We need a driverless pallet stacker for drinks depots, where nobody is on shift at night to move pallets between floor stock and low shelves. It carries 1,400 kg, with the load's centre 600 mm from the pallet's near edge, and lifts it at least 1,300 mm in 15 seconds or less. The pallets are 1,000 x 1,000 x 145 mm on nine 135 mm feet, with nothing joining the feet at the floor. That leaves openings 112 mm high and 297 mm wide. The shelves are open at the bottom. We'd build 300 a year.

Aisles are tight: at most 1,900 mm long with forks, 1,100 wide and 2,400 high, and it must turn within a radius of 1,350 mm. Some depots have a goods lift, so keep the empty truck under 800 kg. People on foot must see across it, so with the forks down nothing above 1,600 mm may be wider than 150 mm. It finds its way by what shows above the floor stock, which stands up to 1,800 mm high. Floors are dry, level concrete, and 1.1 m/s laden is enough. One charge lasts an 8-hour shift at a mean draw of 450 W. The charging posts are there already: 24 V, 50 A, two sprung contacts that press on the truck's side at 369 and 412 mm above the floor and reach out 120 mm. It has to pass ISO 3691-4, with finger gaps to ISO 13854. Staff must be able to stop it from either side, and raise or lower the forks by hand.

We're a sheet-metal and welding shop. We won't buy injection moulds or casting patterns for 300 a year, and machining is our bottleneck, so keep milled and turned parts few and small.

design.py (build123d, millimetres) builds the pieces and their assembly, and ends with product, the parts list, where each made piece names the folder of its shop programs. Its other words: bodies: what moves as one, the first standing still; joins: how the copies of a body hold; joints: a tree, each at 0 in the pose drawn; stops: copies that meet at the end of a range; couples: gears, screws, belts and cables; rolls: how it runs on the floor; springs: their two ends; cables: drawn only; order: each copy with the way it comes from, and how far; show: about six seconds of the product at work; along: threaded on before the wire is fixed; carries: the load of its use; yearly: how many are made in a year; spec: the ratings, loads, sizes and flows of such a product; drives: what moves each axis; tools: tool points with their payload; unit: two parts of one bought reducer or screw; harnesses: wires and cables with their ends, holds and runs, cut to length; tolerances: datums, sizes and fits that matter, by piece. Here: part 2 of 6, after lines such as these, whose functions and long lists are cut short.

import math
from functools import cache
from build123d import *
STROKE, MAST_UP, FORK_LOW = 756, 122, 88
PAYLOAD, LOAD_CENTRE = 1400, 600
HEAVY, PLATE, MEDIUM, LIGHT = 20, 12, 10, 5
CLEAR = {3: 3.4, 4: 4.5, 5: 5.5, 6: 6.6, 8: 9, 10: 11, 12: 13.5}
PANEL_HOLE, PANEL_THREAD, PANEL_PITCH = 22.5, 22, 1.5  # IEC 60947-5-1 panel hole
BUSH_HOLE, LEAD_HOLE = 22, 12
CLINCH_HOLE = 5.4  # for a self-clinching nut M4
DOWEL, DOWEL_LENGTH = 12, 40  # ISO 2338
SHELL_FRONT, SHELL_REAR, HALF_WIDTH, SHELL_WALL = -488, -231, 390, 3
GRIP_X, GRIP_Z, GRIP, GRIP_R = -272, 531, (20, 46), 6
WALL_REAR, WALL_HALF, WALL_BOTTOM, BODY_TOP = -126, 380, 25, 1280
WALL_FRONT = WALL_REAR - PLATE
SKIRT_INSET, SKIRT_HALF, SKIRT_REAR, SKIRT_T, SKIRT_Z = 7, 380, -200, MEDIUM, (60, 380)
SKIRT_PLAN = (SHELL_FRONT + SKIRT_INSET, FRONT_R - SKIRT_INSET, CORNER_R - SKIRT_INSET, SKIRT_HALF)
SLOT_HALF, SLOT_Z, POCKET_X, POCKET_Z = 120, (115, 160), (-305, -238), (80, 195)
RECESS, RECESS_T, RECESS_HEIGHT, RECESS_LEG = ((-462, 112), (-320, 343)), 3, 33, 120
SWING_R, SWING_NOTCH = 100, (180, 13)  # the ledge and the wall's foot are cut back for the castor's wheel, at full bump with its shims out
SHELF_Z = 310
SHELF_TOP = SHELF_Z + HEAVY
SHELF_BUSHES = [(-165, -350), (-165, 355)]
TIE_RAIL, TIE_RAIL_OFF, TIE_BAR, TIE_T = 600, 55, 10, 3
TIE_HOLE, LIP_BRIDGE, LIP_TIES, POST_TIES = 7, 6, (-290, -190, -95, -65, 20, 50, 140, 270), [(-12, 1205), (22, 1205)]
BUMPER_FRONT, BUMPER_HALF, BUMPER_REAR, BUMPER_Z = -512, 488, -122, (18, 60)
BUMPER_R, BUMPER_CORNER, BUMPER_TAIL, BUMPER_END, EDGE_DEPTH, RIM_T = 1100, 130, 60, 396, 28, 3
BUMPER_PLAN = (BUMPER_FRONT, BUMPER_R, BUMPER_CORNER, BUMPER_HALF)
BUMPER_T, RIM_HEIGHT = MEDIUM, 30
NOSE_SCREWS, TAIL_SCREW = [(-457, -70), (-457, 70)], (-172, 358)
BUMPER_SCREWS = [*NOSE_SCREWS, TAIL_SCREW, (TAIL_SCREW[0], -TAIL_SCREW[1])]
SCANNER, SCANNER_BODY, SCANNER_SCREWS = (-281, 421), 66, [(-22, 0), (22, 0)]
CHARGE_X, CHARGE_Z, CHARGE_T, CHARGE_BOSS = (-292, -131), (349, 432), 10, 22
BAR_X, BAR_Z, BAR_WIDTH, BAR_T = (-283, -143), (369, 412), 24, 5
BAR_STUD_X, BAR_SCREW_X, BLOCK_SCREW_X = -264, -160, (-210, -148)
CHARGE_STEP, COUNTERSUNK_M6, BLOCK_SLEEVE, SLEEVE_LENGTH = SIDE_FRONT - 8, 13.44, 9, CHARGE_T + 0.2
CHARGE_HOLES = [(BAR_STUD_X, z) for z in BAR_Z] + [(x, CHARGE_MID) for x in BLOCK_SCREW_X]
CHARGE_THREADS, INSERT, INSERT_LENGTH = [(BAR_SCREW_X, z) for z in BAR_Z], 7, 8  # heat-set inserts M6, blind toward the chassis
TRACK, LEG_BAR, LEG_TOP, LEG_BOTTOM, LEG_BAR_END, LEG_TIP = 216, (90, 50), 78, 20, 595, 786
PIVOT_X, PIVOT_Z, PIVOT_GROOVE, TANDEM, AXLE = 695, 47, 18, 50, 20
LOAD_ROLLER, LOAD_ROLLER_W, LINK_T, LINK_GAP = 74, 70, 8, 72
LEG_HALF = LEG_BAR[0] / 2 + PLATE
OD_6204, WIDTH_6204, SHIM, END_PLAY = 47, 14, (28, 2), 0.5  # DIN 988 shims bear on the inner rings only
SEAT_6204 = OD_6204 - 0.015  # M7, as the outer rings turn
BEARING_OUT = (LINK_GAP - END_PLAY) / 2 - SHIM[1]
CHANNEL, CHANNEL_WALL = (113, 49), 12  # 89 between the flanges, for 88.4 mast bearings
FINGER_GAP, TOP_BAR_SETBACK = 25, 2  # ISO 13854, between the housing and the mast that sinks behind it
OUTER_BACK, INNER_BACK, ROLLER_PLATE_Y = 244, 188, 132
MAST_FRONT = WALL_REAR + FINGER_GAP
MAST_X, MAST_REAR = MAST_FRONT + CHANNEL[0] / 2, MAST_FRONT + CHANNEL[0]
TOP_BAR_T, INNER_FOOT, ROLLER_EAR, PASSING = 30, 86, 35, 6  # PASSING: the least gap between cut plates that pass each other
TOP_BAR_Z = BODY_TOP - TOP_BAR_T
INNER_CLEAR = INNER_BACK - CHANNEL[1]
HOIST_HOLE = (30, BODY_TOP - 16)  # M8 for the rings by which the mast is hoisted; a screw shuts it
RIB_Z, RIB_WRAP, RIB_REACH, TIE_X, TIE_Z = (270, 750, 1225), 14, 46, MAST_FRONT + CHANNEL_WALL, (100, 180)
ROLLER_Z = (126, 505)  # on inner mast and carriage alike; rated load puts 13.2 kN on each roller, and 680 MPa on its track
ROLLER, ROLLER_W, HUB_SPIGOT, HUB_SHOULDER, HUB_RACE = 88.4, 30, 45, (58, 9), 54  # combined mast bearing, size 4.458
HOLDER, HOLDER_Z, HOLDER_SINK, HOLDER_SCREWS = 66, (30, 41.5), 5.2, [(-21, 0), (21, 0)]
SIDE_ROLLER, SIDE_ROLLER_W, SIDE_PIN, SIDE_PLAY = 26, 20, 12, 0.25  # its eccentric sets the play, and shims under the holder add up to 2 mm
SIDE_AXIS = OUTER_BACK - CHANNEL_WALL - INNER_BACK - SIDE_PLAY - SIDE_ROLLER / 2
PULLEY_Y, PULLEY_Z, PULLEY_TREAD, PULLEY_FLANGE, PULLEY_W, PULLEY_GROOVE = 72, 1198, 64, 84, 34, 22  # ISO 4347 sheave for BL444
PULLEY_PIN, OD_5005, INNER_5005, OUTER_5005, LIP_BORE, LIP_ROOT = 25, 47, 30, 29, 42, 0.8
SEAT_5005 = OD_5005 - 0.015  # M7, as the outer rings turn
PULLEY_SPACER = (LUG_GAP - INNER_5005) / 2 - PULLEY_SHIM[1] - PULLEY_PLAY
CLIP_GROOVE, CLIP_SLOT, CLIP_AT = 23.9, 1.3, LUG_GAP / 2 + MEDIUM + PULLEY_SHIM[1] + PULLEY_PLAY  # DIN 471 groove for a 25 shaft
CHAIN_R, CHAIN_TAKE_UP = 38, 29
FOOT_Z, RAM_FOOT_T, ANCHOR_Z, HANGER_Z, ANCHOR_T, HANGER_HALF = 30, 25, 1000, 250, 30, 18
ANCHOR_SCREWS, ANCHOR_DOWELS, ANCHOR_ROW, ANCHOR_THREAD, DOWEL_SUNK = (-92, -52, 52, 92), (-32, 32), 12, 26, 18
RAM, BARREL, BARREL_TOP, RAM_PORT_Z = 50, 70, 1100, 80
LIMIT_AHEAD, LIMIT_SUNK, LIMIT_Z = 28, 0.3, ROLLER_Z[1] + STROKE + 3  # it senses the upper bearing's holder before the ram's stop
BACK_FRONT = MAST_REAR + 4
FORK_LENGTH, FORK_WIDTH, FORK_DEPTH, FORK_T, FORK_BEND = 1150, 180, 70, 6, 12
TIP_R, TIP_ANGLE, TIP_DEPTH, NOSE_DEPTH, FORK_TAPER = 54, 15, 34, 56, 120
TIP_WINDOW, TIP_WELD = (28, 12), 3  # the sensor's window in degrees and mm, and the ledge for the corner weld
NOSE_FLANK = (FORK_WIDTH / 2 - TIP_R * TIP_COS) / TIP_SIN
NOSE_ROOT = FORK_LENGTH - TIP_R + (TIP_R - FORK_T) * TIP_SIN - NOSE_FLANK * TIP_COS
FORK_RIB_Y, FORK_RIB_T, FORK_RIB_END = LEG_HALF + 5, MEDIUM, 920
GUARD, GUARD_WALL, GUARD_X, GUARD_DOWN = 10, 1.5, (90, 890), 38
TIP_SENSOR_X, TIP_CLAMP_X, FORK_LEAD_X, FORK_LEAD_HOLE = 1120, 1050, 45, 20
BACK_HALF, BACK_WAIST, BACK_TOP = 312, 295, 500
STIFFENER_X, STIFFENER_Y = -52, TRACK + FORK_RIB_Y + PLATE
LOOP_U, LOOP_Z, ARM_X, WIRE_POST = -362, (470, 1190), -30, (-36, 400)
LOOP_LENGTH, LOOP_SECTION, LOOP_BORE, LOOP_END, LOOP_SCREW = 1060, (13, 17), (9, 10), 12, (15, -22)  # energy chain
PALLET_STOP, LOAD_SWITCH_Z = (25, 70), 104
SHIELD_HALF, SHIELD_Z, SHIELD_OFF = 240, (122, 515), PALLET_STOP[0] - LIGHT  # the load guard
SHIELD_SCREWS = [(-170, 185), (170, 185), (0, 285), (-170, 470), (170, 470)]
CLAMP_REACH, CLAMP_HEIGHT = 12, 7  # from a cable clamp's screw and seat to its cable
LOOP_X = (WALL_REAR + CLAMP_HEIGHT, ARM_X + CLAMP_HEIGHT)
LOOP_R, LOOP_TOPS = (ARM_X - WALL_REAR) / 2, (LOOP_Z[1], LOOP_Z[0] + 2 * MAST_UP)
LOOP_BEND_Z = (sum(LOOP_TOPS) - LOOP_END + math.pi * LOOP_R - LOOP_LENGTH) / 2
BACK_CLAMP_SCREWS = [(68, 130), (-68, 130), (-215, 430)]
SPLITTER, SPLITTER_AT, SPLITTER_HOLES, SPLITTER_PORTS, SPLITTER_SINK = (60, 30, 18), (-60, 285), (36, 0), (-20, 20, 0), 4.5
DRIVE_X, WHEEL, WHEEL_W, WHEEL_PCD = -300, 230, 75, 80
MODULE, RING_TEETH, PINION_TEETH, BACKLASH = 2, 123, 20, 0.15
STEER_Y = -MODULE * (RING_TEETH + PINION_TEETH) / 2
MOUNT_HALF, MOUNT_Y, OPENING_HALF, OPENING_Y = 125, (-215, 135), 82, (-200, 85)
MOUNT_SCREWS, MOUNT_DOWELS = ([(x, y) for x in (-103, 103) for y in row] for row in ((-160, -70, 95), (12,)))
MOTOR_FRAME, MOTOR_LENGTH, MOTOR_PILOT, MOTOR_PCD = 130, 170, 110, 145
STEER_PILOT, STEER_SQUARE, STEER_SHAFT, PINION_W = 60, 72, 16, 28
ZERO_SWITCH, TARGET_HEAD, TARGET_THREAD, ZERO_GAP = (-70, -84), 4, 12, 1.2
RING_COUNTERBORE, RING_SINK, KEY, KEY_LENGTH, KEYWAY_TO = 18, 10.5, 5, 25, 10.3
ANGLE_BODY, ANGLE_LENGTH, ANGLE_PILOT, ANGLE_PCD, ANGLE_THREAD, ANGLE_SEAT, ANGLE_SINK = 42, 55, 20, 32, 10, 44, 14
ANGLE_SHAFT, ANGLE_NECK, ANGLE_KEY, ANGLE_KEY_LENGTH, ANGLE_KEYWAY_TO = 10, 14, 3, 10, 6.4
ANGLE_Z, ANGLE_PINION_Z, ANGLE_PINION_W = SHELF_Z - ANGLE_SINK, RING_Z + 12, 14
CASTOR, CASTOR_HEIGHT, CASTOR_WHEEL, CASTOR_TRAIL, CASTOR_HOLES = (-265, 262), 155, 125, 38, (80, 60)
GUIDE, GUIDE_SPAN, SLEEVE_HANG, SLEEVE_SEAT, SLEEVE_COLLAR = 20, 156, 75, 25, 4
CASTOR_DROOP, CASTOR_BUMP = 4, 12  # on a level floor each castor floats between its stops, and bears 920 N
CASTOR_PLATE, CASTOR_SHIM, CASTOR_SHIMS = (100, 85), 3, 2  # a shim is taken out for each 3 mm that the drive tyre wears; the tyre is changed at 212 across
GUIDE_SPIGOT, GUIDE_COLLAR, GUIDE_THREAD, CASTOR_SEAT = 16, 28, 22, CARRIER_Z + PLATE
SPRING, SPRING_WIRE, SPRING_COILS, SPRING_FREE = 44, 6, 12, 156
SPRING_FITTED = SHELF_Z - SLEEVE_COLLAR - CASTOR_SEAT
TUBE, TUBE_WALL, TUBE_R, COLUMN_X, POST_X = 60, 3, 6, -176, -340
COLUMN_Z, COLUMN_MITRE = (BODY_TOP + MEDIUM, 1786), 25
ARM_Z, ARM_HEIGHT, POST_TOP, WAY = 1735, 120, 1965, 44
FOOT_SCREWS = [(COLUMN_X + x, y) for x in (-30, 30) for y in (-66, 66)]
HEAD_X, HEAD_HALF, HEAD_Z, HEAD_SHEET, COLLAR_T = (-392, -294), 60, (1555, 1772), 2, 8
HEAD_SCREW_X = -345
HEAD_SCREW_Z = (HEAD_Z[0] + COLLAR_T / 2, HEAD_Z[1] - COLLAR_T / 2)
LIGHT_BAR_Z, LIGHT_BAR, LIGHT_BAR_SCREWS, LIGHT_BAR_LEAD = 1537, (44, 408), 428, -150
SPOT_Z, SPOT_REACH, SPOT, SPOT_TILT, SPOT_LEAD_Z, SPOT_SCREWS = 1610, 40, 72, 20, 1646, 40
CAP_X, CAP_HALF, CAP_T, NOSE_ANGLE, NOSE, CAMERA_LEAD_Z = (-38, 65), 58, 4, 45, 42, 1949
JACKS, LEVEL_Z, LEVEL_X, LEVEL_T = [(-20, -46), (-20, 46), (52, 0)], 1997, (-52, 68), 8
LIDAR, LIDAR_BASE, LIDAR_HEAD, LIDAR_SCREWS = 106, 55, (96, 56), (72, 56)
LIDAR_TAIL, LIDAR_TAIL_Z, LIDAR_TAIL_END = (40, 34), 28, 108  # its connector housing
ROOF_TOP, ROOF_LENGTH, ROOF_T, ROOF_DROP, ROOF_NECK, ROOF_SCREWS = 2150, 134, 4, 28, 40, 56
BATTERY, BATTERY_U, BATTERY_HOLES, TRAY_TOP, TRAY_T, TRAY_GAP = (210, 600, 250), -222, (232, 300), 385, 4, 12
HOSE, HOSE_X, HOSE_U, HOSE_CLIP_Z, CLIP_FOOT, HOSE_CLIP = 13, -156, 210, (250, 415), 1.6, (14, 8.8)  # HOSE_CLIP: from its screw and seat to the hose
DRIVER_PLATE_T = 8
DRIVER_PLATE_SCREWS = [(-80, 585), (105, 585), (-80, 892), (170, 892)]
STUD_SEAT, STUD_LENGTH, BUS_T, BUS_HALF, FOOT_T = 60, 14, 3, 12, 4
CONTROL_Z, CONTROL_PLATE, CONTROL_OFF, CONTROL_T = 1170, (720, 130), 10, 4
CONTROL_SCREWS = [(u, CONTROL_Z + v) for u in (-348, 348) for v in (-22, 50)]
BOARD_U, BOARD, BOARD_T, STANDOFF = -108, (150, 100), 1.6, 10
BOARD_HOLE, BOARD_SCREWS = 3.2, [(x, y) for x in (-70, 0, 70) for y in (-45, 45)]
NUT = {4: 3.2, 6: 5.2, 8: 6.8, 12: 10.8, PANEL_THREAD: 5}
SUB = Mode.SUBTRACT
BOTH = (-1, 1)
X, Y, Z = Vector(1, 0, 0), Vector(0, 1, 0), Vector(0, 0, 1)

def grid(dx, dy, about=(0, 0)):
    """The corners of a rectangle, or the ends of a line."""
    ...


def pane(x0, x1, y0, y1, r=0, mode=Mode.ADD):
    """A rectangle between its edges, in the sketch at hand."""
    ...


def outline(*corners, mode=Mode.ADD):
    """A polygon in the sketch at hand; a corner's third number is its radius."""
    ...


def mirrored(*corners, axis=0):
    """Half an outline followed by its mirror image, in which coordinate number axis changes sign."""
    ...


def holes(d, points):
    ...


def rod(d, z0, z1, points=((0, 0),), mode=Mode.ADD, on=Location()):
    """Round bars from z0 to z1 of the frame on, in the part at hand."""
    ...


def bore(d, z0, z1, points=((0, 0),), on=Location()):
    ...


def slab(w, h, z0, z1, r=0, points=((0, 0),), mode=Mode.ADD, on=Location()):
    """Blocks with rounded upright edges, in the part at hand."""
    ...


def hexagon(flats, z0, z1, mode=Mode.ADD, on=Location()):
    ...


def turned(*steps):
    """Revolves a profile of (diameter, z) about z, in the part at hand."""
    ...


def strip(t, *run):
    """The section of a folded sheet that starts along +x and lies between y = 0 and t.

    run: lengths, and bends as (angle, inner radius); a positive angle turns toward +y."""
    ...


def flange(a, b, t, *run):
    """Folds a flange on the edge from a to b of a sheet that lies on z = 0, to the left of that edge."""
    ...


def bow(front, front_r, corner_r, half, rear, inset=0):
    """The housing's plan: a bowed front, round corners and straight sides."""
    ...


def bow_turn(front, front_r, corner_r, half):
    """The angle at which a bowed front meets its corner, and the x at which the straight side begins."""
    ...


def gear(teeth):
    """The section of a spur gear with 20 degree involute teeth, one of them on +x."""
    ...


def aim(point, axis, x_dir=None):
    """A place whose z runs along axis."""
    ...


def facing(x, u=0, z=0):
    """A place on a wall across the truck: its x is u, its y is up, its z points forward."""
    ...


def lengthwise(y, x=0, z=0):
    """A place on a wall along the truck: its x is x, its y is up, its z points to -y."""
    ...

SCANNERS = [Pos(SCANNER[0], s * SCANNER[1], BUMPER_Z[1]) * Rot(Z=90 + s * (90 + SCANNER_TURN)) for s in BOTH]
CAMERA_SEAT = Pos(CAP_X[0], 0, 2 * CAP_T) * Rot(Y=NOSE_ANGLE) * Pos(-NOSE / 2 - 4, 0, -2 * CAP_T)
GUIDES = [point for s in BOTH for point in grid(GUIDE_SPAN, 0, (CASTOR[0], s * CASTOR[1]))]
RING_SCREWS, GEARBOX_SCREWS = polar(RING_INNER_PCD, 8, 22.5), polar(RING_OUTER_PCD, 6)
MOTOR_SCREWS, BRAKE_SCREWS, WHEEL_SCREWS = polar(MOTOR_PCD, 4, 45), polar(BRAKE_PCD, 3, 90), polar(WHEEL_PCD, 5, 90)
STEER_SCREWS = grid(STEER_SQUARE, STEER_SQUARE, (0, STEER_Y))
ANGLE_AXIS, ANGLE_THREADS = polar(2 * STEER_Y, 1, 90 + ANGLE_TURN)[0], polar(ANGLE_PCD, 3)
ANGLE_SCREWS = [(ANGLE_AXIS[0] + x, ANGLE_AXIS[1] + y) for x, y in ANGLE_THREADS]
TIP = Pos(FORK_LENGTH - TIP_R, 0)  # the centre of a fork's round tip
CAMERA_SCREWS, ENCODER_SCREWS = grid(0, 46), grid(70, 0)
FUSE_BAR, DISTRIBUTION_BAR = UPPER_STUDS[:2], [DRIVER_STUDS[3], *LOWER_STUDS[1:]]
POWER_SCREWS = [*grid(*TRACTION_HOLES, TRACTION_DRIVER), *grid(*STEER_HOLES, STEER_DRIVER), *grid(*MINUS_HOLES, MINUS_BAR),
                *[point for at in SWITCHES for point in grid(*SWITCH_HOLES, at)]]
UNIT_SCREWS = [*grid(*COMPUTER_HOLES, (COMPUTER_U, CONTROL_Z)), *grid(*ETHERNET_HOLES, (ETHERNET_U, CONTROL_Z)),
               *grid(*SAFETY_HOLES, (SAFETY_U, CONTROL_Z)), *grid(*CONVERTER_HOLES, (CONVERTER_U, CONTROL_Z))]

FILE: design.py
@cache
def make_recess_wall():
    """Stands on the bumper plate, clear of the castor's swing."""
    with BuildPart() as wall:
        with BuildSketch():
            pane(0, math.dist(*RECESS), -2 * RECESS_T, RECESS_HEIGHT)
            pane(0, RECESS_LEG, BUMPER_Z[1] - SLOT_Z[0], 0)
            pane(SWING_NOTCH[0], 2 * math.dist(*RECESS), -RECESS_HEIGHT, SWING_NOTCH[1], 10, SUB)
        extrude(amount=RECESS_T)
    return wall.part


def make_shelf():
    """Carries drive module, castors and battery"""
    with BuildPart() as shelf:
        with BuildSketch():
            add(bow(*SKIRT_PLAN, WALL_FRONT, SKIRT_T))
            pane(SKIRT_REAR + 8, WALL_FRONT, -WALL_HALF, WALL_HALF)
            pane(DRIVE_X - OPENING_HALF, DRIVE_X + OPENING_HALF, *OPENING_Y, 15, SUB)
            holes(ANGLE_BODY + 8, [(DRIVE_X + ANGLE_AXIS[0], ANGLE_AXIS[1])])
            pane(WALL_FRONT - 30, WALL_FRONT + 30, -HOSE_U - 20, -HOSE_U + 20, 15, SUB)  # the hose passes with 13 mm round it
            holes(CLEAR[12], [(DRIVE_X + x, y) for x, y in MOUNT_SCREWS])
            holes(DOWEL, [(DRIVE_X + x, y) for x, y in MOUNT_DOWELS])
            holes(SLEEVE_SEAT, GUIDES)
            holes(BUSH_HOLE, SHELF_BUSHES)
        extrude(amount=HEAVY)
    return shelf.part


def make_nose_lug():
    """Takes the bumper's front screws"""
    with BuildPart() as lug:
        with BuildSketch():
            add(bow(*SKIRT_PLAN, NOSE_SCREWS[0][0] + 15, SKIRT_T))
            pane(SHELL_FRONT, 0, -90, 90, mode=Mode.INTERSECT)
            holes(10, NOSE_SCREWS)
        extrude(amount=PLATE)
    return lug.part


@cache
def make_tail_lug():
    """Takes a rear screw of the bumper"""
    with BuildPart() as lug:
        with BuildSketch():
            reach = WALL_FRONT - TAIL_SCREW[0]
            outline(*mirrored((-18, WALL_HALF - TAIL_SCREW[1]), (reach, WALL_HALF - TAIL_SCREW[1]), axis=1))
            holes(10, [(0, 0)])
        extrude(amount=PLATE)
    return lug.part


def make_battery_tray():
    """Lies upside down in its own frame"""
    half, length = BATTERY[0] / 2 - 2 * TRAY_T, BATTERY[2] - TRAY_GAP
    with BuildPart() as tray:
        with BuildSketch():
            pane(-length, 0, -half, half)
            holes(36, [(x - WALL_FRONT + TRAY_GAP, -BATTERY_U - y) for x, y in GUIDES if y > 0])  # over the castor's guide screws
        extrude(amount=TRAY_T)
        for a, b in (((-length, -half), (0, -half)), ((0, half), (-length, half))):
            flange(a, b, TRAY_T, (90, TRAY_T), TRAY_TOP - SHELF_TOP - 2 * TRAY_T)
    return tray.part


@cache
def make_tie_rail():
    """A bar on three feet, to which the looms are tied"""
    with BuildPart() as rail:
        with BuildSketch():
            pane(-TIE_RAIL / 2, TIE_RAIL / 2, TIE_RAIL_OFF - TIE_BAR, TIE_RAIL_OFF, 2)
            with GridLocations(TIE_RAIL / 2 - 12, 0, 3, 1):
                Rectangle(16, TIE_RAIL_OFF - TIE_BAR, align=(Align.CENTER, Align.MIN))
        extrude(amount=TIE_T)
    return rail.part


@cache
def make_leg_bar():
    with BuildPart() as bar:
        with BuildSketch(Plane.YZ):
            Rectangle(*LEG_BAR)
        extrude(amount=LEG_BAR_END - WALL_REAR)
    return bar.part


@cache
def make_leg_cheek():
    with BuildPart() as cheek:
        with BuildSketch():
            outline((WALL_REAR, WALL_BOTTOM), (0, LEG_BOTTOM), (LEG_TIP, LEG_BOTTOM, 32), (LEG_TIP, LEG_TOP, 22), (WALL_REAR, LEG_TOP))
            holes(AXLE, [(PIVOT_X, PIVOT_Z)])
        extrude(amount=PLATE)
        bore(6, 0, LEG_TOP, on=aim((PIVOT_X, PIVOT_Z, PLATE / 2), Y))
    return cheek.part


def mast_channel():
    """Straightened mast profile, with its back on y = 0; each pair is welded on a mandrel that holds its webs within 1 mm.

    Its S355 tracks roll out only beyond 820 MPa, which takes 1.47 times the rollers' rated load.
    The treads begin 8 mm off the web, and so clear its R6 roots, which are left sharp"""
    with BuildSketch() as section:
        pane(-CHANNEL[0] / 2, CHANNEL[0] / 2, 0, CHANNEL[1])
        pane(CHANNEL_WALL - CHANNEL[0] / 2, CHANNEL[0] / 2 - CHANNEL_WALL, CHANNEL_WALL, CHANNEL[1], mode=SUB)
    return section.sketch


@cache
def make_outer_rail():
    with BuildPart() as rail:
        extrude(mast_channel(), BODY_TOP - LEG_TOP)
        bore(12, 0, CHANNEL_WALL, on=aim((LIMIT_AHEAD, 0, LIMIT_Z - LEG_TOP), Y))  # M12 x 1 for the limit switch
    return rail.part


@cache
def make_mast_rib():
    """Ties an outer rail to the bulkhead"""
    with BuildPart() as rib:
        with BuildSketch():
            outline((WALL_REAR, 6 - CHANNEL[1]), (MAST_FRONT, 6 - CHANNEL[1]), (MAST_FRONT, 0), (MAST_REAR - 10, 0),
                    (MAST_REAR - 10, RIB_WRAP), (STIFFENER_X - PASSING, RIB_WRAP), (WALL_REAR + 8, RIB_REACH), (WALL_REAR, RIB_REACH))
            holes(6, [(MAST_FRONT, 0)])  # clears the rail's corner
        extrude(amount=HEAVY)
    return rib.part


def make_ram_foot():
    """Spans from leg to leg; its notches clear the lowered carriage"""
    wing, waist, step = TRACK - LEG_HALF, ROLLER_PLATE_Y - HEAVY - 6, MAST_X - 7
    with BuildPart() as foot:
        with BuildSketch():
            outline(*mirrored((WALL_REAR, wing), (step, wing), (step, waist, 5), (MAST_REAR - 6, waist, 20), axis=1))
            holes(CLEAR[12], [(MAST_X, 0)])
        extrude(amount=RAM_FOOT_T)
    return foot.part


# ---------------------------------------------------------------- bumper

def make_bumper_plate():
    rear = BUMPER_REAR - EDGE_DEPTH
    with BuildPart() as plate:
        with BuildSketch() as plan:
            add(bow(*BUMPER_PLAN, rear, EDGE_DEPTH))
            fillet(plan.vertices().group_by(Axis.X)[-1], BUMPER_TAIL - EDGE_DEPTH)
            outline(*mirrored((-444, 110), (-382, 215), (-382, 315), (-330, 368, 30), (-215, 368), (-190, 340), (rear + 1, 340), axis=1), mode=SUB)
            holes(CLEAR[10], BUMPER_SCREWS)
            holes(CLEAR[5], [at * Pos(x, y, -BUMPER_Z[1]) for at in SCANNERS for x, y in SCANNER_SCREWS])
        extrude(amount=BUMPER_T)
    return plate.part


def bumper_band(inset, t):
    """The plan of a band t thick that runs round the bumper, inset from its outline."""
    turn, side_x = bow_turn(*BUMPER_PLAN)
    off = inset + t
    half = [BUMPER_HALF - BUMPER_TAIL - BUMPER_END, (-90, BUMPER_TAIL - off), BUMPER_REAR - BUMPER_TAIL - side_x, (turn - 90, BUMPER_CORNER - off)]
    return Pos(BUMPER_REAR - off, -BUMPER_END) * Rot(Z=-90) * strip(t, *half, (-2 * turn, BUMPER_R - off), *half[::-1])


def make_bumper_rim():
    with BuildPart() as rim:
        extrude(bumper_band(EDGE_DEPTH, RIM_T), RIM_HEIGHT, dir=Z)
    return rim.part


# ---------------------------------------------------------------- wheels

@cache
def make_bogie_link():
    drop = LOAD_ROLLER / 2 - PIVOT_Z
    with BuildPart() as link:
        with BuildSketch():
            outline(*mirrored((TANDEM + 20, drop - 18, 16), (TANDEM + 20, drop + 18, 16), (30, drop + 18), (12, 22, 12)))
            holes(AXLE, [(0, 0), (-TANDEM, drop), (TANDEM, drop)])
        extrude(amount=LINK_T)
        bore(4, -20, 20, grid(2 * TANDEM, 0), aim((0, drop, LINK_T / 2), Y, X))
    return link.part


@cache
def make_roller_axle():
    """Takes two 6204 bearings"""
    d, end = AXLE - 0.02, LINK_GAP / 2 + LINK_T
    with BuildPart() as axle:
        turned((0, -end), (d - 1, -end), (d, 0.5 - end), (d, end - 0.5), (d - 1, end), (0, end))
        for side in BOTH:
            bore(4, -AXLE, AXLE, on=aim((0, 0, side * (end - LINK_T / 2)), Y))
    return axle.part


@cache
def make_bogie_pivot():
    """Set screws bear in its two grooves."""
    d, groove = AXLE - 0.08, LEG_HALF - PLATE / 2
    with BuildPart() as pin:
        turned(*mirrored((0, -LEG_HALF), (d - 2, -LEG_HALF), (d, 1 - LEG_HALF), (d, -groove - 3.2),
                         (PIVOT_GROOVE, -groove - 3.2), (PIVOT_GROOVE, 3.2 - groove), (d, 3.2 - groove), axis=1))
    return pin.part


@cache
def make_castor_carrier():
    with BuildPart() as plate:
        with BuildSketch():
            RectangleRounded(GUIDE_SPAN + SPRING + 4, 90, 20)
            holes(8, grid(*CASTOR_HOLES))
            holes(GUIDE_SPIGOT, grid(GUIDE_SPAN, 0))
        extrude(amount=PLATE)
    return plate.part


@cache
def make_castor_shim():
    """Sets a castor's height to the drive tyre's wear"""
    with BuildPart() as shim:
        with BuildSketch():
            RectangleRounded(*CASTOR_PLATE, 7.5)
            holes(CLEAR[8], grid(*CASTOR_HOLES))
        extrude(amount=CASTOR_SHIM)
    return shim.part


@cache
def make_guide_pin():
    """Its shoulder meets the sleeve at full bump, and its washer the shelf at full droop."""
    d, shoulder, top = GUIDE - 0.4, SHELF_Z - SLEEVE_HANG - CASTOR_BUMP - CASTOR_SEAT, SHELF_TOP + CASTOR_DROOP - CASTOR_SEAT
    with BuildPart() as pin:
        turned((0, -9), (GUIDE_SPIGOT - 2, -9), (GUIDE_SPIGOT - 0.1, -8), (GUIDE_SPIGOT - 0.1, 0), (GUIDE_COLLAR, 0), (GUIDE_COLLAR, shoulder),
               (d, shoulder), (d, top - 1), (d - 2, top), (0, top))
        bore(10, top - GUIDE_THREAD, top)
    return pin.part


@cache
def make_guide_sleeve():
    seat = SLEEVE_SEAT + 0.05
    with BuildPart() as sleeve:
        turned((GUIDE, -SLEEVE_HANG), (28, -SLEEVE_HANG), (30, 1 - SLEEVE_HANG), (30, -SLEEVE_COLLAR), (SPRING, -SLEEVE_COLLAR),
               (SPRING, 0), (seat, 0), (seat, HEAVY - 2), (seat - 1, HEAVY - 1), (GUIDE, HEAVY - 1))
    return sleeve.part


@cache
def make_castor_spring():
    with BuildPart() as spring:
        rod(SPRING, 0, SPRING_FITTED)
        bore(SPRING - 2 * SPRING_WIRE, 0, SPRING_FITTED)
    return spring.part


def make_drive_plate():
    """Its large bore centres both the traction motor and the slewing bearing."""
    with BuildPart() as plate:
        with BuildSketch():
            pane(-MOUNT_HALF, MOUNT_HALF, *MOUNT_Y, 25)
            holes(MOTOR_PILOT, [(0, 0)])
            holes(STEER_PILOT, [(0, STEER_Y)])
            holes(12, [*MOUNT_SCREWS, ZERO_SWITCH])
            holes(DOWEL, MOUNT_DOWELS)
            holes(CLEAR[10], RING_SCREWS)
            holes(8, MOTOR_SCREWS)
            holes(6, STEER_SCREWS)
            holes(ANGLE_PILOT, [ANGLE_AXIS])
            holes(CLEAR[4], ANGLE_SCREWS)
        extrude(amount=HEAVY)
        bore(RING_COUNTERBORE, HEAVY - RING_SINK, HEAVY, RING_SCREWS)
        bore(ANGLE_SEAT, HEAVY - ANGLE_SINK, HEAVY, [ANGLE_AXIS])
    return plate.part


def keyed_pinion(width, shaft, key, keyway_to):
    with BuildPart() as pinion:
        extrude(gear(PINION_TEETH), width, dir=Z)
        bore(shaft, 0, width)
        slab(keyway_to, key, 0, width, points=[(keyway_to / 2, 0)], mode=SUB)  # DIN 6885 keyway
    return pinion.part


def make_steering_pinion():
    return keyed_pinion(PINION_W, STEER_SHAFT, KEY, KEYWAY_TO)


def make_encoder_pinion():
    """Reads the steered ring itself, apart from the steering motor and its gears"""
    return keyed_pinion(ANGLE_PINION_W, ANGLE_SHAFT, ANGLE_KEY, ANGLE_KEYWAY_TO)


# ---------------------------------------------------------------- inner mast

@cache
def make_inner_rail():
    """The hubs' spigots plug its two large holes, so that the inside of its web is an unbroken track for the carriage's side rollers."""
    with BuildPart() as rail:
        extrude(mast_channel(), BODY_TOP - INNER_FOOT)
        for z in ROLLER_Z:
            bore(HUB_SPIGOT, 0, CHANNEL_WALL, on=aim((0, 0, z - INNER_FOOT), Y))
        bore(8, 0, CHANNEL_WALL, on=aim((HOIST_HOLE[0], 0, HOIST_HOLE[1] - INNER_FOOT), Y))
    return rail.part


def make_top_bar():
    """Lies between the rails' flanges; at full lift the roller plates' ears enter its notches."""
    notch, root = ROLLER_EAR + PASSING, ROLLER_PLATE_Y - HEAVY - PASSING
    with BuildPart() as bar:
        with BuildSketch():
            Rectangle(CHANNEL[0] - 2 * TOP_BAR_SETBACK, 2 * INNER_CLEAR)
            for side in BOTH:
                pane(-notch, notch, side * root, side * INNER_BACK, PASSING, SUB)
            holes(CLEAR[12], [(0, 0)])
        extrude(amount=TOP_BAR_T)
    return bar.part


def make_mast_tie():
    """Joins the inner rails' feet in front of the ram"""
    with BuildPart() as tie:
        with BuildSketch():
            pane(-INNER_CLEAR, INNER_CLEAR, *TIE_Z)
        extrude(amount=MEDIUM)
    return tie.part


@cache
def make_pulley_lug():
    with BuildPart() as lug:
        with BuildSketch():
            outline(*mirrored((26, -28, 20), (40, TOP_BAR_Z - PULLEY_Z)))
            holes(PULLEY_PIN, [(0, 0)])
        extrude(amount=MEDIUM)
    return lug.part


@cache
def make_pulley_pin():
    d, clip = PULLEY_PIN - 0.02, CLIP_AT
    with BuildPart() as pin:
        turned(*mirrored((0, -clip - 4), (d - 1, -clip - 4), (d, -clip - 3.5), (d, -clip - CLIP_SLOT),
                         (CLIP_GROOVE, -clip - CLIP_SLOT), (CLIP_GROOVE, -clip), (d, -clip), axis=1))
    return pin.part


@cache
def make_pulley_spacer():
    with BuildPart() as spacer:
        rod(32, 0, PULLEY_SPACER)
        bore(PULLEY_PIN + 0.3, 0, PULLEY_SPACER)
    return spacer.part


@cache
def make_chain_pulley():
    """For a BL444 leaf chain; the bearing stops against a lip."""
    half, lip, groove = PULLEY_W / 2, OUTER_5005 / 2, PULLEY_GROOVE / 2
    with BuildPart() as pulley:
        turned((SEAT_5005, 0.5 - half), (OD_5005 + 1, -half), (PULLEY_FLANGE - 1, -half), (PULLEY_FLANGE, 0.5 - half),
               (PULLEY_FLANGE, -groove), (PULLEY_TREAD, -groove), (PULLEY_TREAD, groove), (PULLEY_FLANGE, groove),
               (PULLEY_FLANGE, half - 0.5), (PULLEY_FLANGE - 1, half), (LIP_BORE, half), (LIP_BORE, lip), (SEAT_5005, lip, LIP_ROOT))
    return pulley.part


def make_anchor_plate():
    """Steadies the ram's barrel and takes the chains' fixed ends; its milled edge lies on bare metal,
    two dowels bear the chains' pull and four screws its moment"""
    wing, ring = ROLLER_PLATE_Y - HEAVY - PASSING - 2, PULLEY_Y - HANGER_HALF - PASSING - 2
    with BuildPart() as plate:
        with BuildSketch():
            outline(*mirrored((WALL_REAR, wing), (MAST_X - 18, wing, 8), (MAST_X - 18, ring, 8), (MAST_X + ring - 1, ring, 40), axis=1))
            holes(BARREL + 2, [(MAST_X, 0)])
            holes(CLEAR[12], grid(0, 2 * PULLEY_Y, (MAST_X - CHAIN_R, 0)))
        extrude(amount=ANCHOR_T)
        for d, depth, row in ((12, ANCHOR_THREAD, ANCHOR_SCREWS), (DOWEL, DOWEL_SUNK + 2, ANCHOR_DOWELS)):
            bore(d, -depth, 0, [(u, ANCHOR_ROW) for u in row], facing(WALL_REAR))
    return plate.part


# ---------------------------------------------------------------- carriage

def make_carriage_plate():
    """The notches let it down over the legs."""
    low, arch = FORK_LOW - FORK_DEPTH, FORK_LOW - FORK_T
    with BuildPart() as plate:
        with BuildSketch():
            outline(*mirrored((TRACK - FORK_RIB_Y, low), (TRACK - FORK_RIB_Y, arch), (TRACK + FORK_RIB_Y, arch), (TRACK + FORK_RIB_Y, low),
                              (BACK_HALF, low), (BACK_HALF, FORK_LOW + 12), (BACK_WAIST, FORK_LOW + 45), (BACK_WAIST, BACK_TOP, 6)))
            pane(-70, 70, 320, 440, 30, SUB)  # hand hole for the chain anchors
            holes(6, SHIELD_SCREWS)
            holes(5, BACK_CLAMP_SCREWS)
            holes(4, grid(22, 0, (0, LOAD_SWITCH_Z)) + grid(*SPLITTER_HOLES, SPLITTER_AT))
        extrude(amount=HEAVY)
    return plate.part


@cache
def make_roller_plate():
    """Its ear carries the upper bearing"""
    low, front, rear = FORK_LOW - FORK_DEPTH, MAST_X - ROLLER_EAR, MAST_X + ROLLER_EAR
    shoulder, top = TOP_BAR_Z - STROKE - PASSING, ROLLER_Z[1] + ROLLER_EAR + 3
    with BuildPart() as plate:
        with BuildSketch():
            outline((BACK_FRONT, low), (BACK_FRONT - 25, low), (front, FORK_LOW), (front, top, 30), (rear, top, 30), (rear, shoulder, 5), (BACK_FRONT, shoulder))
            holes(HUB_SPIGOT, [(MAST_X, z) for z in ROLLER_Z])
        extrude(amount=HEAVY)
    return plate.part


@cache
def make_heel_stiffener():
    """Backs a fork's outer rib"""
    low = FORK_LOW - FORK_DEPTH
    with BuildPart() as plate:
        with BuildSketch():
            outline((BACK_FRONT, low), (STIFFENER_X + 20, low), (STIFFENER_X, FORK_LOW), (STIFFENER_X, BACK_TOP - 10, 10), (BACK_FRONT, BACK_TOP - 10))
            holes(8, [WIRE_POST])
        extrude(amount=PLATE)
    return plate.part


def make_cable_arm():
    """Holds the moving end of the energy chain beside the mast, clear of the load"""
    with BuildPart() as arm:
        with BuildSketch():
            outline((-STIFFENER_Y, 14), (LOOP_U - 10, 14, 6), (LOOP_U - 10, -34, 6), (-STIFFENER_Y, -34))
            holes(5, [(LOOP_U + CLAMP_REACH, 0), (LOOP_U + LOOP_SCREW[0], LOOP_SCREW[1])])
        extrude(amount=MEDIUM)
    return arm.part


@cache
def make_chain_hanger():
    with BuildPart() as lug:
        with BuildSketch():
            outline(*mirrored((-20, HANGER_HALF, 12), (BACK_FRONT - MAST_X - CHAIN_R, HANGER_HALF), axis=1))
            holes(CLEAR[12], [(0, 0)])
        extrude(amount=ANCHOR_T)
    return lug.part


def flank_place(side, inset=0):
    """Where a flank of the fork's nose leaves the round tip; its x runs on toward the tip."""
    return TIP * Rot(Z=-side * TIP_ANGLE) * Pos(0, side * (TIP_R - inset))


@cache
def make_fork():
    """Lies upside down in its own frame, with its top on z = 0; the top runs on as the lid of the nose."""
    half = FORK_WIDTH / 2 - FORK_T - FORK_BEND
    heel, toe = [(flank_place(1, TIP_WELD) * Pos(back, 0)).position for back in (20 - NOSE_FLANK, 0)]
    with BuildPart() as fork:
        with BuildSketch():
            outline(*mirrored((0, half), (NOSE_ROOT, half), (NOSE_ROOT, half - FORK_T, 2), (NOSE_ROOT + FORK_T, half - FORK_T, 2),  # bend relief
                              (heel.X, heel.Y, 8), (toe.X, toe.Y), axis=1))
            with Locations(TIP):
                Circle(TIP_R - TIP_WELD)
            holes(4, grid(0, 22, (TIP_SENSOR_X, 0)))
            holes(5, [(TIP_CLAMP_X, CLAMP_REACH)])
        extrude(amount=FORK_T)
        for a, b in (((0, -half), (NOSE_ROOT, -half)), ((NOSE_ROOT, half), (0, half))):
            flange(a, b, FORK_T, (90, FORK_BEND), FORK_DEPTH - FORK_T - FORK_BEND)
        with BuildSketch(Plane.XZ):
            outline((NOSE_ROOT - FORK_TAPER, FORK_DEPTH), (NOSE_ROOT, NOSE_DEPTH), (NOSE_ROOT, FORK_DEPTH))
        extrude(amount=FORK_WIDTH, both=True, mode=SUB)
        bore(FORK_LEAD_HOLE, -FORK_WIDTH, FORK_WIDTH, on=lengthwise(0, FORK_LEAD_X, GUARD_DOWN))  # for the tip sensor's lead
    return fork.part


@cache
def make_fork_nose():
    """A band that leads from the round tip to the fork's full width, and guards the sensor; in the fork's frame"""
    spread, window = TIP_R * math.tan(math.radians(TIP_WINDOW[0] / 2)), FORK_T + TIP_WINDOW[1]
    with BuildPart() as nose:
        with BuildSketch(Plane(flank_place(-1) * lengthwise(0))):
            outline((0, FORK_T), (0, TIP_DEPTH), (-NOSE_FLANK, NOSE_DEPTH), (-NOSE_FLANK, FORK_T))
        extrude(amount=-FORK_T)
        mirror(about=Plane.XZ)
        extrude(flank_place(-1) * Pos(0, 0, FORK_T) * strip(FORK_T, (180 - 2 * TIP_ANGLE, TIP_R - FORK_T)), TIP_DEPTH - FORK_T, dir=Z)
        with BuildSketch(Plane(TIP)):
            outline((0, 0), (2 * TIP_R, -2 * spread), (2 * TIP_R, 2 * spread))
        extrude(amount=window, mode=SUB)
    return nose.part


@cache
def make_fork_rib():
    with BuildPart() as rib:
        with BuildSketch():
            outline((0, -FORK_T), (0, -FORK_DEPTH), (LOAD_CENTRE, -FORK_DEPTH), (FORK_RIB_END, -42), (FORK_RIB_END, -FORK_T))
        extrude(amount=FORK_RIB_T)
    return rib.part


@cache
def make_guard_tube():
    with BuildPart() as tube:
        with BuildSketch():
            Circle(GUARD / 2)
            Circle(GUARD / 2 - GUARD_WALL, mode=SUB)
        extrude(amount=GUARD_X[1] - GUARD_X[0])
    return tube.part


@cache
def make_pallet_stop():
    """Stands on a fork's heel and keeps the pallet off the load switch and the leads"""
    depth, height = PALLET_STOP
    with BuildPart() as stop:
        with BuildSketch():
            outline((0, 8), (8, 0), (depth, 0), (depth, height - 20, 10), (5, height), (0, height))
        extrude(amount=PLATE)
    return stop.part


def make_load_guard():
    """Lies flush with the pallet stops, and keeps overhanging goods off the splitter and its leads"""
    tongue, step = TRACK - PLATE, FORK_LOW + PALLET_STOP[1] + PASSING
    with BuildPart() as guard:
        with BuildSketch():
            outline(*mirrored((tongue, SHIELD_Z[0], 10), (tongue, step, 6), (SHIELD_HALF, step, 10), (SHIELD_HALF, SHIELD_Z[1], 20)))
        extrude(amount=LIGHT)
        with Locations(*[(y, z, LIGHT) for y, z in SHIELD_SCREWS]):
            CounterSinkHole(CLEAR[6] / 2, COUNTERSUNK_M6 / 2, counter_sink_angle=90)
    return guard.part


# ---------------------------------------------------------------- sensor post

def tube_section(w, h):
    with BuildSketch() as section:
        RectangleRounded(w, h, TUBE_R)
        RectangleRounded(w - 2 * TUBE_WALL, h - 2 * TUBE_WALL, TUBE_R - TUBE_WALL, mode=SUB)
    return section.sketch


def make_post_foot():
    with BuildPart() as foot:
        with BuildSketch():
            pane(COLUMN_X - 45, COLUMN_X + 45, -80, 80, 10)
            holes(WAY, [(COLUMN_X, 0)])
            holes(CLEAR[8], FOOT_SCREWS)
        extrude(amount=MEDIUM)
    return foot.part


def make_column():
    low, length = COLUMN_Z[0], COLUMN_Z[1] - COLUMN_Z[0]
    with BuildPart() as column:
        extrude(tube_section(TUBE, TUBE), length + TUBE)
        split(bisect_by=Plane(Pos(0, 0, length) * Rot(Y=COLUMN_MITRE)), keep=Keep.BOTTOM)
        bore(WAY, 0, TUBE, on=facing(0, 0, ARM_Z - low))
        bore(3, -TUBE, TUBE, grid(0, LIGHT_BAR_SCREWS), lengthwise(0, 0, LIGHT_BAR_Z - low))
        bore(16, -TUBE, TUBE, [(0, LIGHT_BAR_LEAD)], lengthwise(0, 0, LIGHT_BAR_Z - low))
    return column.part


def make_column_cap():
    with BuildPart() as cap:
        with BuildSketch():
            RectangleRounded(TUBE + 3, TUBE - 3, TUBE_R - 1)
        extrude(amount=TUBE_WALL)
    return cap.part


def make_arm():
    with BuildPart() as arm:
        extrude(tube_section(TUBE, ARM_HEIGHT), COLUMN_X - POST_X - TUBE - LIGHT)
    return arm.part


def make_head_back():
    with BuildPart() as back:
        with BuildSketch():
            outline(*mirrored((HEAD_HALF - HEAD_SHEET - 0.5, HEAD_Z[0]), (HEAD_HALF - HEAD_SHEET - 0.5, ARM_Z + ARM_HEIGHT / 2 + 6, 8)))
            holes(WAY, [(0, ARM_Z)])
        extrude(amount=LIGHT)
    return back.part


def make_lidar_post():
    low = HEAD_Z[0] + COLLAR_T
    with BuildPart() as post:
        extrude(tube_section(TUBE, TUBE), POST_TOP - low)
        bore(WAY, -TUBE, 0, on=facing(0, 0, ARM_Z - low))
        bore(20, 0, TUBE, on=facing(0, 0, SPOT_LEAD_Z - low))
        bore(LEAD_HOLE, 0, TUBE, on=facing(0, 0, CAMERA_LEAD_Z - low))
    return post.part


def collar_blank():
    """A plate that closes the head cover and takes two of its screws."""
    half = HEAD_HALF - HEAD_SHEET
    with BuildPart() as collar:
        with BuildSketch():
            outline(*mirrored((HEAD_X[0] + HEAD_SHEET + 0.5 - POST_X, half, 4), (TUBE / 2, half), axis=1))
        extrude(amount=COLLAR_T)
        for side in BOTH:
            bore(4, -10, 0, on=aim((HEAD_SCREW_X - POST_X, side * half, COLLAR_T / 2), side * Y))
    return collar.part


def make_head_floor():
    with BuildPart() as floor:
        add(collar_blank())
        bore(PANEL_THREAD, 0, COLLAR_T)  # M22 x 1.5 for the buzzer
    return floor.part


def make_head_lid():
    with BuildPart() as lid:
        add(collar_blank())
        slab(2 * TUBE, TUBE, 0, COLLAR_T, TUBE_R, [(TUBE / 2, 0)], SUB)
    return lid.part


def make_head_cover():
    """Its x is y, its y is up and its z points to the rear."""
    t, half, low, high = HEAD_SHEET, HEAD_HALF - 2 * HEAD_SHEET, HEAD_Z[0] - 4, HEAD_Z[1] + 4
    with BuildPart() as cover:
        with BuildSketch():
            pane(-half, half, low, high)
            holes(CLINCH_HOLE, grid(SPOT_SCREWS, 0, (0, SPOT_Z)))
            holes(LEAD_HOLE, [(0, SPOT_LEAD_Z)])
        extrude(amount=t)
        for a, b in (((half, low), (half, high)), ((-half, high), (-half, low))):
            flange(a, b, t, (90, t), HEAD_X[1] - HEAD_X[0] - 2 * t)
        for z in HEAD_SCREW_Z:
            bore(CLEAR[5], -HEAD_HALF, HEAD_HALF, on=aim((0, z, HEAD_SCREW_X - HEAD_X[0]), X))
    return cover.part

def make_spot_bracket():
    t, half, high = HEAD_SHEET, SPOT / 2, 12
    with BuildPart() as bracket:
        with BuildSketch():
            pane(-half, half, -high, high)
            holes(CLEAR[4], grid(SPOT_SCREWS, 0))
        extrude(amount=t)
        for a, b in (((half, -high), (half, high)), ((-half, high), (-half, -high))):
            flange(a, b, t, (90, t), SPOT_REACH + 10 - 2 * t)
        bore(CLEAR[5], -SPOT, SPOT, on=aim((0, 0, SPOT_REACH), X))
    return bracket.part


def make_post_cap():
    """Carries the lidar's jack studs, and the camera under its raised nose."""
    with BuildPart() as cap:
        with BuildSketch():
            outline(*mirrored((CAP_X[0], CAP_HALF), (10, CAP_HALF, 10), (CAP_X[1], 22, 10), axis=1))
            holes(WAY, [(0, 0)])
            holes(CLEAR[6], JACKS)
        extrude(amount=CAP_T)
        flange((CAP_X[0], CAP_HALF), (CAP_X[0], -CAP_HALF), CAP_T, (NOSE_ANGLE, CAP_T), NOSE)
        bore(CLEAR[4], 0, CAP_T, CAMERA_SCREWS, CAMERA_SEAT)
    return cap.part


def make_levelling_plate():
    with BuildPart() as plate:
        with BuildSketch():
            pane(*LEVEL_X, -HEAD_HALF, HEAD_HALF, 8)
            holes(WAY, [(0, 0)])
            holes(6, JACKS)
            holes(CLEAR[5], grid(*LIDAR_SCREWS))
        extrude(amount=LEVEL_T)
        bore(4, 0, 12, grid(ROOF_SCREWS, 0), facing(LEVEL_X[1], 0, LEVEL_T / 2))
    return plate.part


def make_lidar_roof():
    """Lies upside down in its own frame; its leg narrows where the beam passes, and the lidar's connector housing reaches through it."""
    t, half, leg = ROOF_T, HEAD_HALF - 2 * ROOF_T, 40
    front, rear, low = -ROOF_LENGTH, -t, ROOF_TOP - LEVEL_Z
    with BuildPart() as roof:
        with BuildSketch():
            outline(*mirrored((front, half), (rear - 6, half), (rear - 6, leg), (rear, leg), axis=1))
        extrude(amount=t)
        for a, b in (((front, -half), (rear - 6, -half)), ((rear - 6, half), (front, half))):
            flange(a, b, t, (90, t), ROOF_DROP - 2 * t)
        flange((rear, -leg), (rear, leg), t, (90, t), low + 4 - 2 * t)
        with BuildSketch(Plane.YZ):
            for side in BOTH:
                pane(side * ROOF_NECK / 2, side * (leg + 10), 40, 85, 6)
            with Locations(*grid(ROOF_SCREWS, 0, (0, low - LEVEL_T / 2))):
                Circle(CLEAR[4] / 2)
            with Locations((0, low - LEVEL_T - LIDAR_TAIL_Z)):
                RectangleRounded(LIDAR_TAIL[0] + 4, LIDAR_TAIL[1] + 4, 6)
        extrude(amount=t, mode=SUB)
    return roof.part


# ---------------------------------------------------------------- supply and controls

def make_charging_block():
    """Its back lies on z = 0; the boss reaches through the skirt."""
    with BuildPart() as block:
        with BuildSketch():
            pane(*CHARGE_X, *CHARGE_Z)
        extrude(amount=CHARGE_T)
        with BuildSketch():
            pane(CHARGE_X[0], CHARGE_STEP, *CHARGE_Z)
        extrude(amount=-CHARGE_BOSS)
        bore(BLOCK_SLEEVE, -CHARGE_BOSS, CHARGE_T, CHARGE_HOLES)
        bore(INSERT, CHARGE_T - INSERT_LENGTH, CHARGE_T, CHARGE_THREADS)
    return block.part


@cache
def make_charging_bar():
    with BuildPart() as bar:
        with BuildSketch():
            pane(*BAR_X, -BAR_WIDTH / 2, BAR_WIDTH / 2, 5)
        extrude(amount=BAR_T)
        with Locations((BAR_STUD_X, 0, BAR_T), (BAR_SCREW_X, 0, BAR_T)):
            CounterSinkHole(CLEAR[6] / 2, COUNTERSUNK_M6 / 2, counter_sink_angle=90)
    return bar.part


def make_driver_plate():
    """Spreads the drivers' heat into the bulkhead."""
    with BuildPart() as plate:
        with BuildSketch():
            outline((-92, 573, 6), (117, 573, 6), (117, 770, 6), (182, 770, 6), (182, 992, 6), (-92, 992, 6))
            holes(CLEAR[6], DRIVER_PLATE_SCREWS)
            holes(5, POWER_SCREWS)
        extrude(amount=DRIVER_PLATE_T)
    return plate.part


def bus_bar(points):
    """A copper strip along a row of studs."""
    with BuildPart() as bar:
        with BuildSketch():
            for (u0, z0), (u1, z1) in zip(points, points[1:]):
                pane(u0 - BUS_HALF, u1 + BUS_HALF, z0 - BUS_HALF, z1 + BUS_HALF, 6)
            holes(CLEAR[8], points)
        extrude(amount=BUS_T)
    return bar.part


def make_fuse_bar():
    """From the main fuse to the main contactor."""
    return bus_bar(FUSE_BAR)


def make_distribution_bar():
    """From the main contactor to traction driver, pump contactor and steering fuse."""
    return bus_bar(DISTRIBUTION_BAR)


def make_control_plate():
    with BuildPart() as plate:
        with BuildSketch():
            with Locations((0, CONTROL_Z)):
                RectangleRounded(*CONTROL_PLATE, 6)
            holes(CLEAR[6], CONTROL_SCREWS)
            holes(4, UNIT_SCREWS)
            holes(3, [(BOARD_U + x, CONTROL_Z + y) for x, y in BOARD_SCREWS])
            holes(TIE_HOLE, [point for at in POST_TIES for point in grid(TIE_HOLE + TIE_BAR, 0, at)])
        extrude(amount=CONTROL_T)
    return plate.part


def make_io_board():
    with BuildPart() as board:
        with BuildSketch():
            Rectangle(*BOARD)
            holes(BOARD_HOLE, BOARD_SCREWS)
        extrude(amount=BOARD_T)
    return board.part


# ---------------------------------------------------------------- standard parts

@cache
def make_cap_screw(d, length):
    head, key = {3: (5.5, 2.5), 4: (7, 3), 5: (8.5, 4), 6: (10, 5), 8: (13, 6), 10: (16, 8), 12: (18, 10)}[d]
    with BuildPart() as screw:
        turned((0, -length), (d - 1, -length), (d, 0.5 - length), (d, 0), (head, 0), (head, 0.9 * d), (head - 0.2 * d, d), (0, d))
        hexagon(key, 0.45 * d, d, SUB)
    return screw.part


@cache
def make_button_screw(d, length):
    head, key = {3: (5.7, 2), 4: (7.6, 2.5), 5: (9.5, 3), 6: (10.5, 4)}[d]
    with BuildPart() as screw:
        turned((0, -length), (d - 1, -length), (d, 0.5 - length), (d, 0), (head, 0), (head, 0.4), (0.85 * head, 0.3 * d), (0.5 * head, 0.55 * d), (0, 0.55 * d))
        hexagon(key, 0.1 * d, d, SUB)
    return screw.part


@cache
def make_countersunk_m6(length):
    with BuildPart() as screw:
        turned((0, -length), (5, -length), (6, 0.5 - length), (6, 3 - COUNTERSUNK_M6 / 2), (COUNTERSUNK_M6, 0), (0, 0))
        hexagon(4, -2.6, 0, SUB)
    return screw.part


def make_zero_target():
    """A hexagon bolt, whose head passes under the zero switch."""
    with BuildPart() as bolt:
        turned((0, -10), (4.8, -10), (6, -9.4), (6, 0), (0, 0))
        hexagon(10, 0, TARGET_HEAD)
    return bolt.part


@cache
def make_set_screw(d, length):
    with BuildPart() as screw:
        turned((0, -length), (d - 1.2, -length), (d, 0.6 - length), (d, 0), (0, 0))
        hexagon(d / 2, -0.65 * d, 0, SUB)
    return screw.part


@cache
def make_threaded_rod(d, length):
    with BuildPart() as stud:
        turned((0, -length), (d - 1.2, -length), (d, 0.6 - length), (d, 0), (0, 0))
    return stud.part


@cache
def make_nut(d):
    with BuildPart() as nut:
        hexagon({4: 7, 6: 10, 8: 13, 12: 18, PANEL_THREAD: 26}[d], 0, NUT[d])
        bore(d, 0, NUT[d])
    return nut.part


@cache
def make_clinch_nut():
    with BuildPart() as nut:
        turned((4, -0.9), (CLINCH_HOLE, -0.9), (CLINCH_HOLE, 0), (7.9, 0), (7.9, 2), (4, 2))
    return nut.part


@cache
def make_insert():
    with BuildPart() as insert:
        turned((6, -INSERT_LENGTH), (INSERT, -INSERT_LENGTH), (INSERT, 0), (6, 0))
    return insert.part


@cache
def make_ring(inner, outer, height):
    """Washers and spacers."""
    with BuildPart() as ring:
        rod(outer, 0, height)
        bore(inner, 0, height)
    return ring.part


@cache
def make_bearing_ring(seat, race, width):
    with BuildPart() as ring:
        turned((seat, 0, 1), (race, 0), (race, width), (seat, width, 1))
    return ring.part


@cache
def make_circlip():
    with BuildPart() as clip:
        with BuildSketch():
            with Locations((0, 0.6)):
                Circle(CLIP_GROOVE / 2 + 2.4)
            pane(-6.1, 6.1, -15.4, -8, 1)
            Circle(CLIP_GROOVE / 2, mode=SUB)
            pane(-2.1, 2.1, -20, 0, mode=SUB)
            holes(2, grid(8.2, 0, (0, -13.5)))
        extrude(amount=1.2)
    return clip.part


@cache
def make_key(side, length):
    with BuildPart() as key:
        with BuildSketch():
            SlotOverall(length, side)
        extrude(amount=side)
        chamfer(key.edges().filter_by(Plane.XY), 0.3)
    return key.part


@cache
def make_standoff():
    with BuildPart() as post:
        rod(6.5, 0, STANDOFF)
        chamfer(post.edges().filter_by(GeomType.CIRCLE), 0.44)
        hexagon(5.5, 0, STANDOFF, Mode.INTERSECT, Rot(Z=30))
        turned((0, 0), (2.35, 0), (2.35, -0.75), (3, -0.75), (3, -5.7), (2.4, -6), (0, -6))
        bore(3, 4, STANDOFF)
    return post.part


@cache
def make_dowel():
    with BuildPart() as dowel:
        rod(DOWEL, 0, DOWEL_LENGTH)
        chamfer(dowel.edges().filter_by(GeomType.CIRCLE), DOWEL / 10)
    return dowel.part


@cache
def make_spring_pin():
    with BuildPart() as pin:
        turned((2.4, 0), (3.2, 0), (4, -0.75), (4, -29.25), (3.2, -30), (2.4, -30))
        slab(0.48, 4, -30, 0, points=[(0, -2)], mode=SUB)
    return pin.part


@cache
def make_cable_bush(hole, wall):
    """Slit, so that its barbs spring out behind the wall."""
    shank, barb = hole - 0.3, -wall - 0.3
    with BuildPart() as bush:
        turned((hole - 3, barb - 2), (hole - 1, barb - 2), (hole + 1.2, barb), (shank, barb), (shank, 0),
               (hole + 5, 0), (hole + 4, 2), (hole - 1, 2), (hole - 3, 1))
        for turn in (45, 135):
            slab(2 * hole, 2, barb - 2, 0, mode=SUB, on=Rot(Z=turn))
    return bush.part


@cache
def make_cable_clamp(d):
    """The cable runs along y."""
    with BuildPart() as clamp:
        with BuildSketch(Plane.XZ):
            outline((-CLAMP_REACH - 7, 0), (6, 0), (6, 3), (-5.5, 3), (-5.5, 13, 4), (-CLAMP_REACH - 7, 13, 4))
            holes(d, [(-CLAMP_REACH, CLAMP_HEIGHT)])
        extrude(amount=6, both=True)
        bore(CLEAR[5], 0, 3)
    return clamp.part


@cache
def make_hose_clip():
    """A P-clip, drawn in one with its rubber lining; the hose runs along y."""
    reach, height = HOSE_CLIP
    with BuildPart() as clip:
        with BuildSketch(Plane.XZ):
            with Locations((-reach, height)):
                Circle(height)
            pane(-reach, 6, 0, CLIP_FOOT)
            holes(HOSE + 0.2, [(-reach, height)])
        extrude(amount=6, both=True)
        bore(CLEAR[5], 0, CLIP_FOOT)
    return clip.part


def make_energy_chain():
    with BuildPart() as band:
        with BuildSketch(Plane.XY.offset(LOOP_BEND_Z)) as section:
            with Locations((LOOP_X[0], 0)):
                Rectangle(*LOOP_SECTION)
                Rectangle(*LOOP_BORE, mode=SUB)
        revolve(axis=Axis((sum(LOOP_X) / 2, 0, LOOP_BEND_Z), -Y), revolution_arc=180)
        for x, top in zip(LOOP_X, LOOP_TOPS):
            extrude(Pos(x - LOOP_X[0], 0) * section.sketch, top - LOOP_END - LOOP_BEND_Z, dir=Z)
            bracket = aim((x - CLAMP_HEIGHT, -LOOP_SCREW[0], top + LOOP_SCREW[1]), X)
            slab(16, 16, 0, 3, 2, on=bracket)
            bore(CLEAR[5], 0, 3, on=bracket)
    return band.part


@cache
def make_recessed_grip():
    with BuildPart() as grip:
        slab(GRIP[0] + 7, GRIP[1] + 7, 0, 1.5, 8)
        slab(GRIP[0] - 0.4, GRIP[1] - 0.4, -12, 0, GRIP_R)
        slab(GRIP[0] - 3, GRIP[1] - 3, -10.5, 1.5, 4.5, mode=SUB)
    return grip.part


# ---------------------------------------------------------------- bought wheels and drives

@cache
def make_load_roller():
    half, seat = LOAD_ROLLER_W / 2, BEARING_OUT - WIDTH_6204
    with BuildPart() as roller:
        turned(*mirrored((40, -seat), (SEAT_6204, -seat), (SEAT_6204, -half), (LOAD_ROLLER, -half, 5), axis=1))
    return roller.part


@cache
def make_roller_hub():
    """The weld-in hub of a mast bearing; it is welded round its shoulder and its spigot's end, with the rollers off.

    As sold, the spigot is 13 long and bevelled. On a rail the weld fills that bevel, and both are ground flush with the web, as drawn.
    The carriage's hubs are drawn alike"""
    shoulder, high = HUB_SHOULDER
    with BuildPart() as hub:
        turned((0, -CHANNEL_WALL), (HUB_SPIGOT - 0.1, -CHANNEL_WALL), (HUB_SPIGOT - 0.1, 0), (shoulder, 0), (shoulder, high),
               (HUB_RACE, high), (HUB_RACE, HOLDER_Z[0]), (0, HOLDER_Z[0]))
        slab(SIDE_ROLLER_W + 8, SIDE_ROLLER + 2, SIDE_AXIS - SIDE_ROLLER / 2 - 1, HOLDER_Z[0], 3, mode=SUB)
        bore(5, HOLDER_Z[0] - 12, HOLDER_Z[0], HOLDER_SCREWS)
    return hub.part
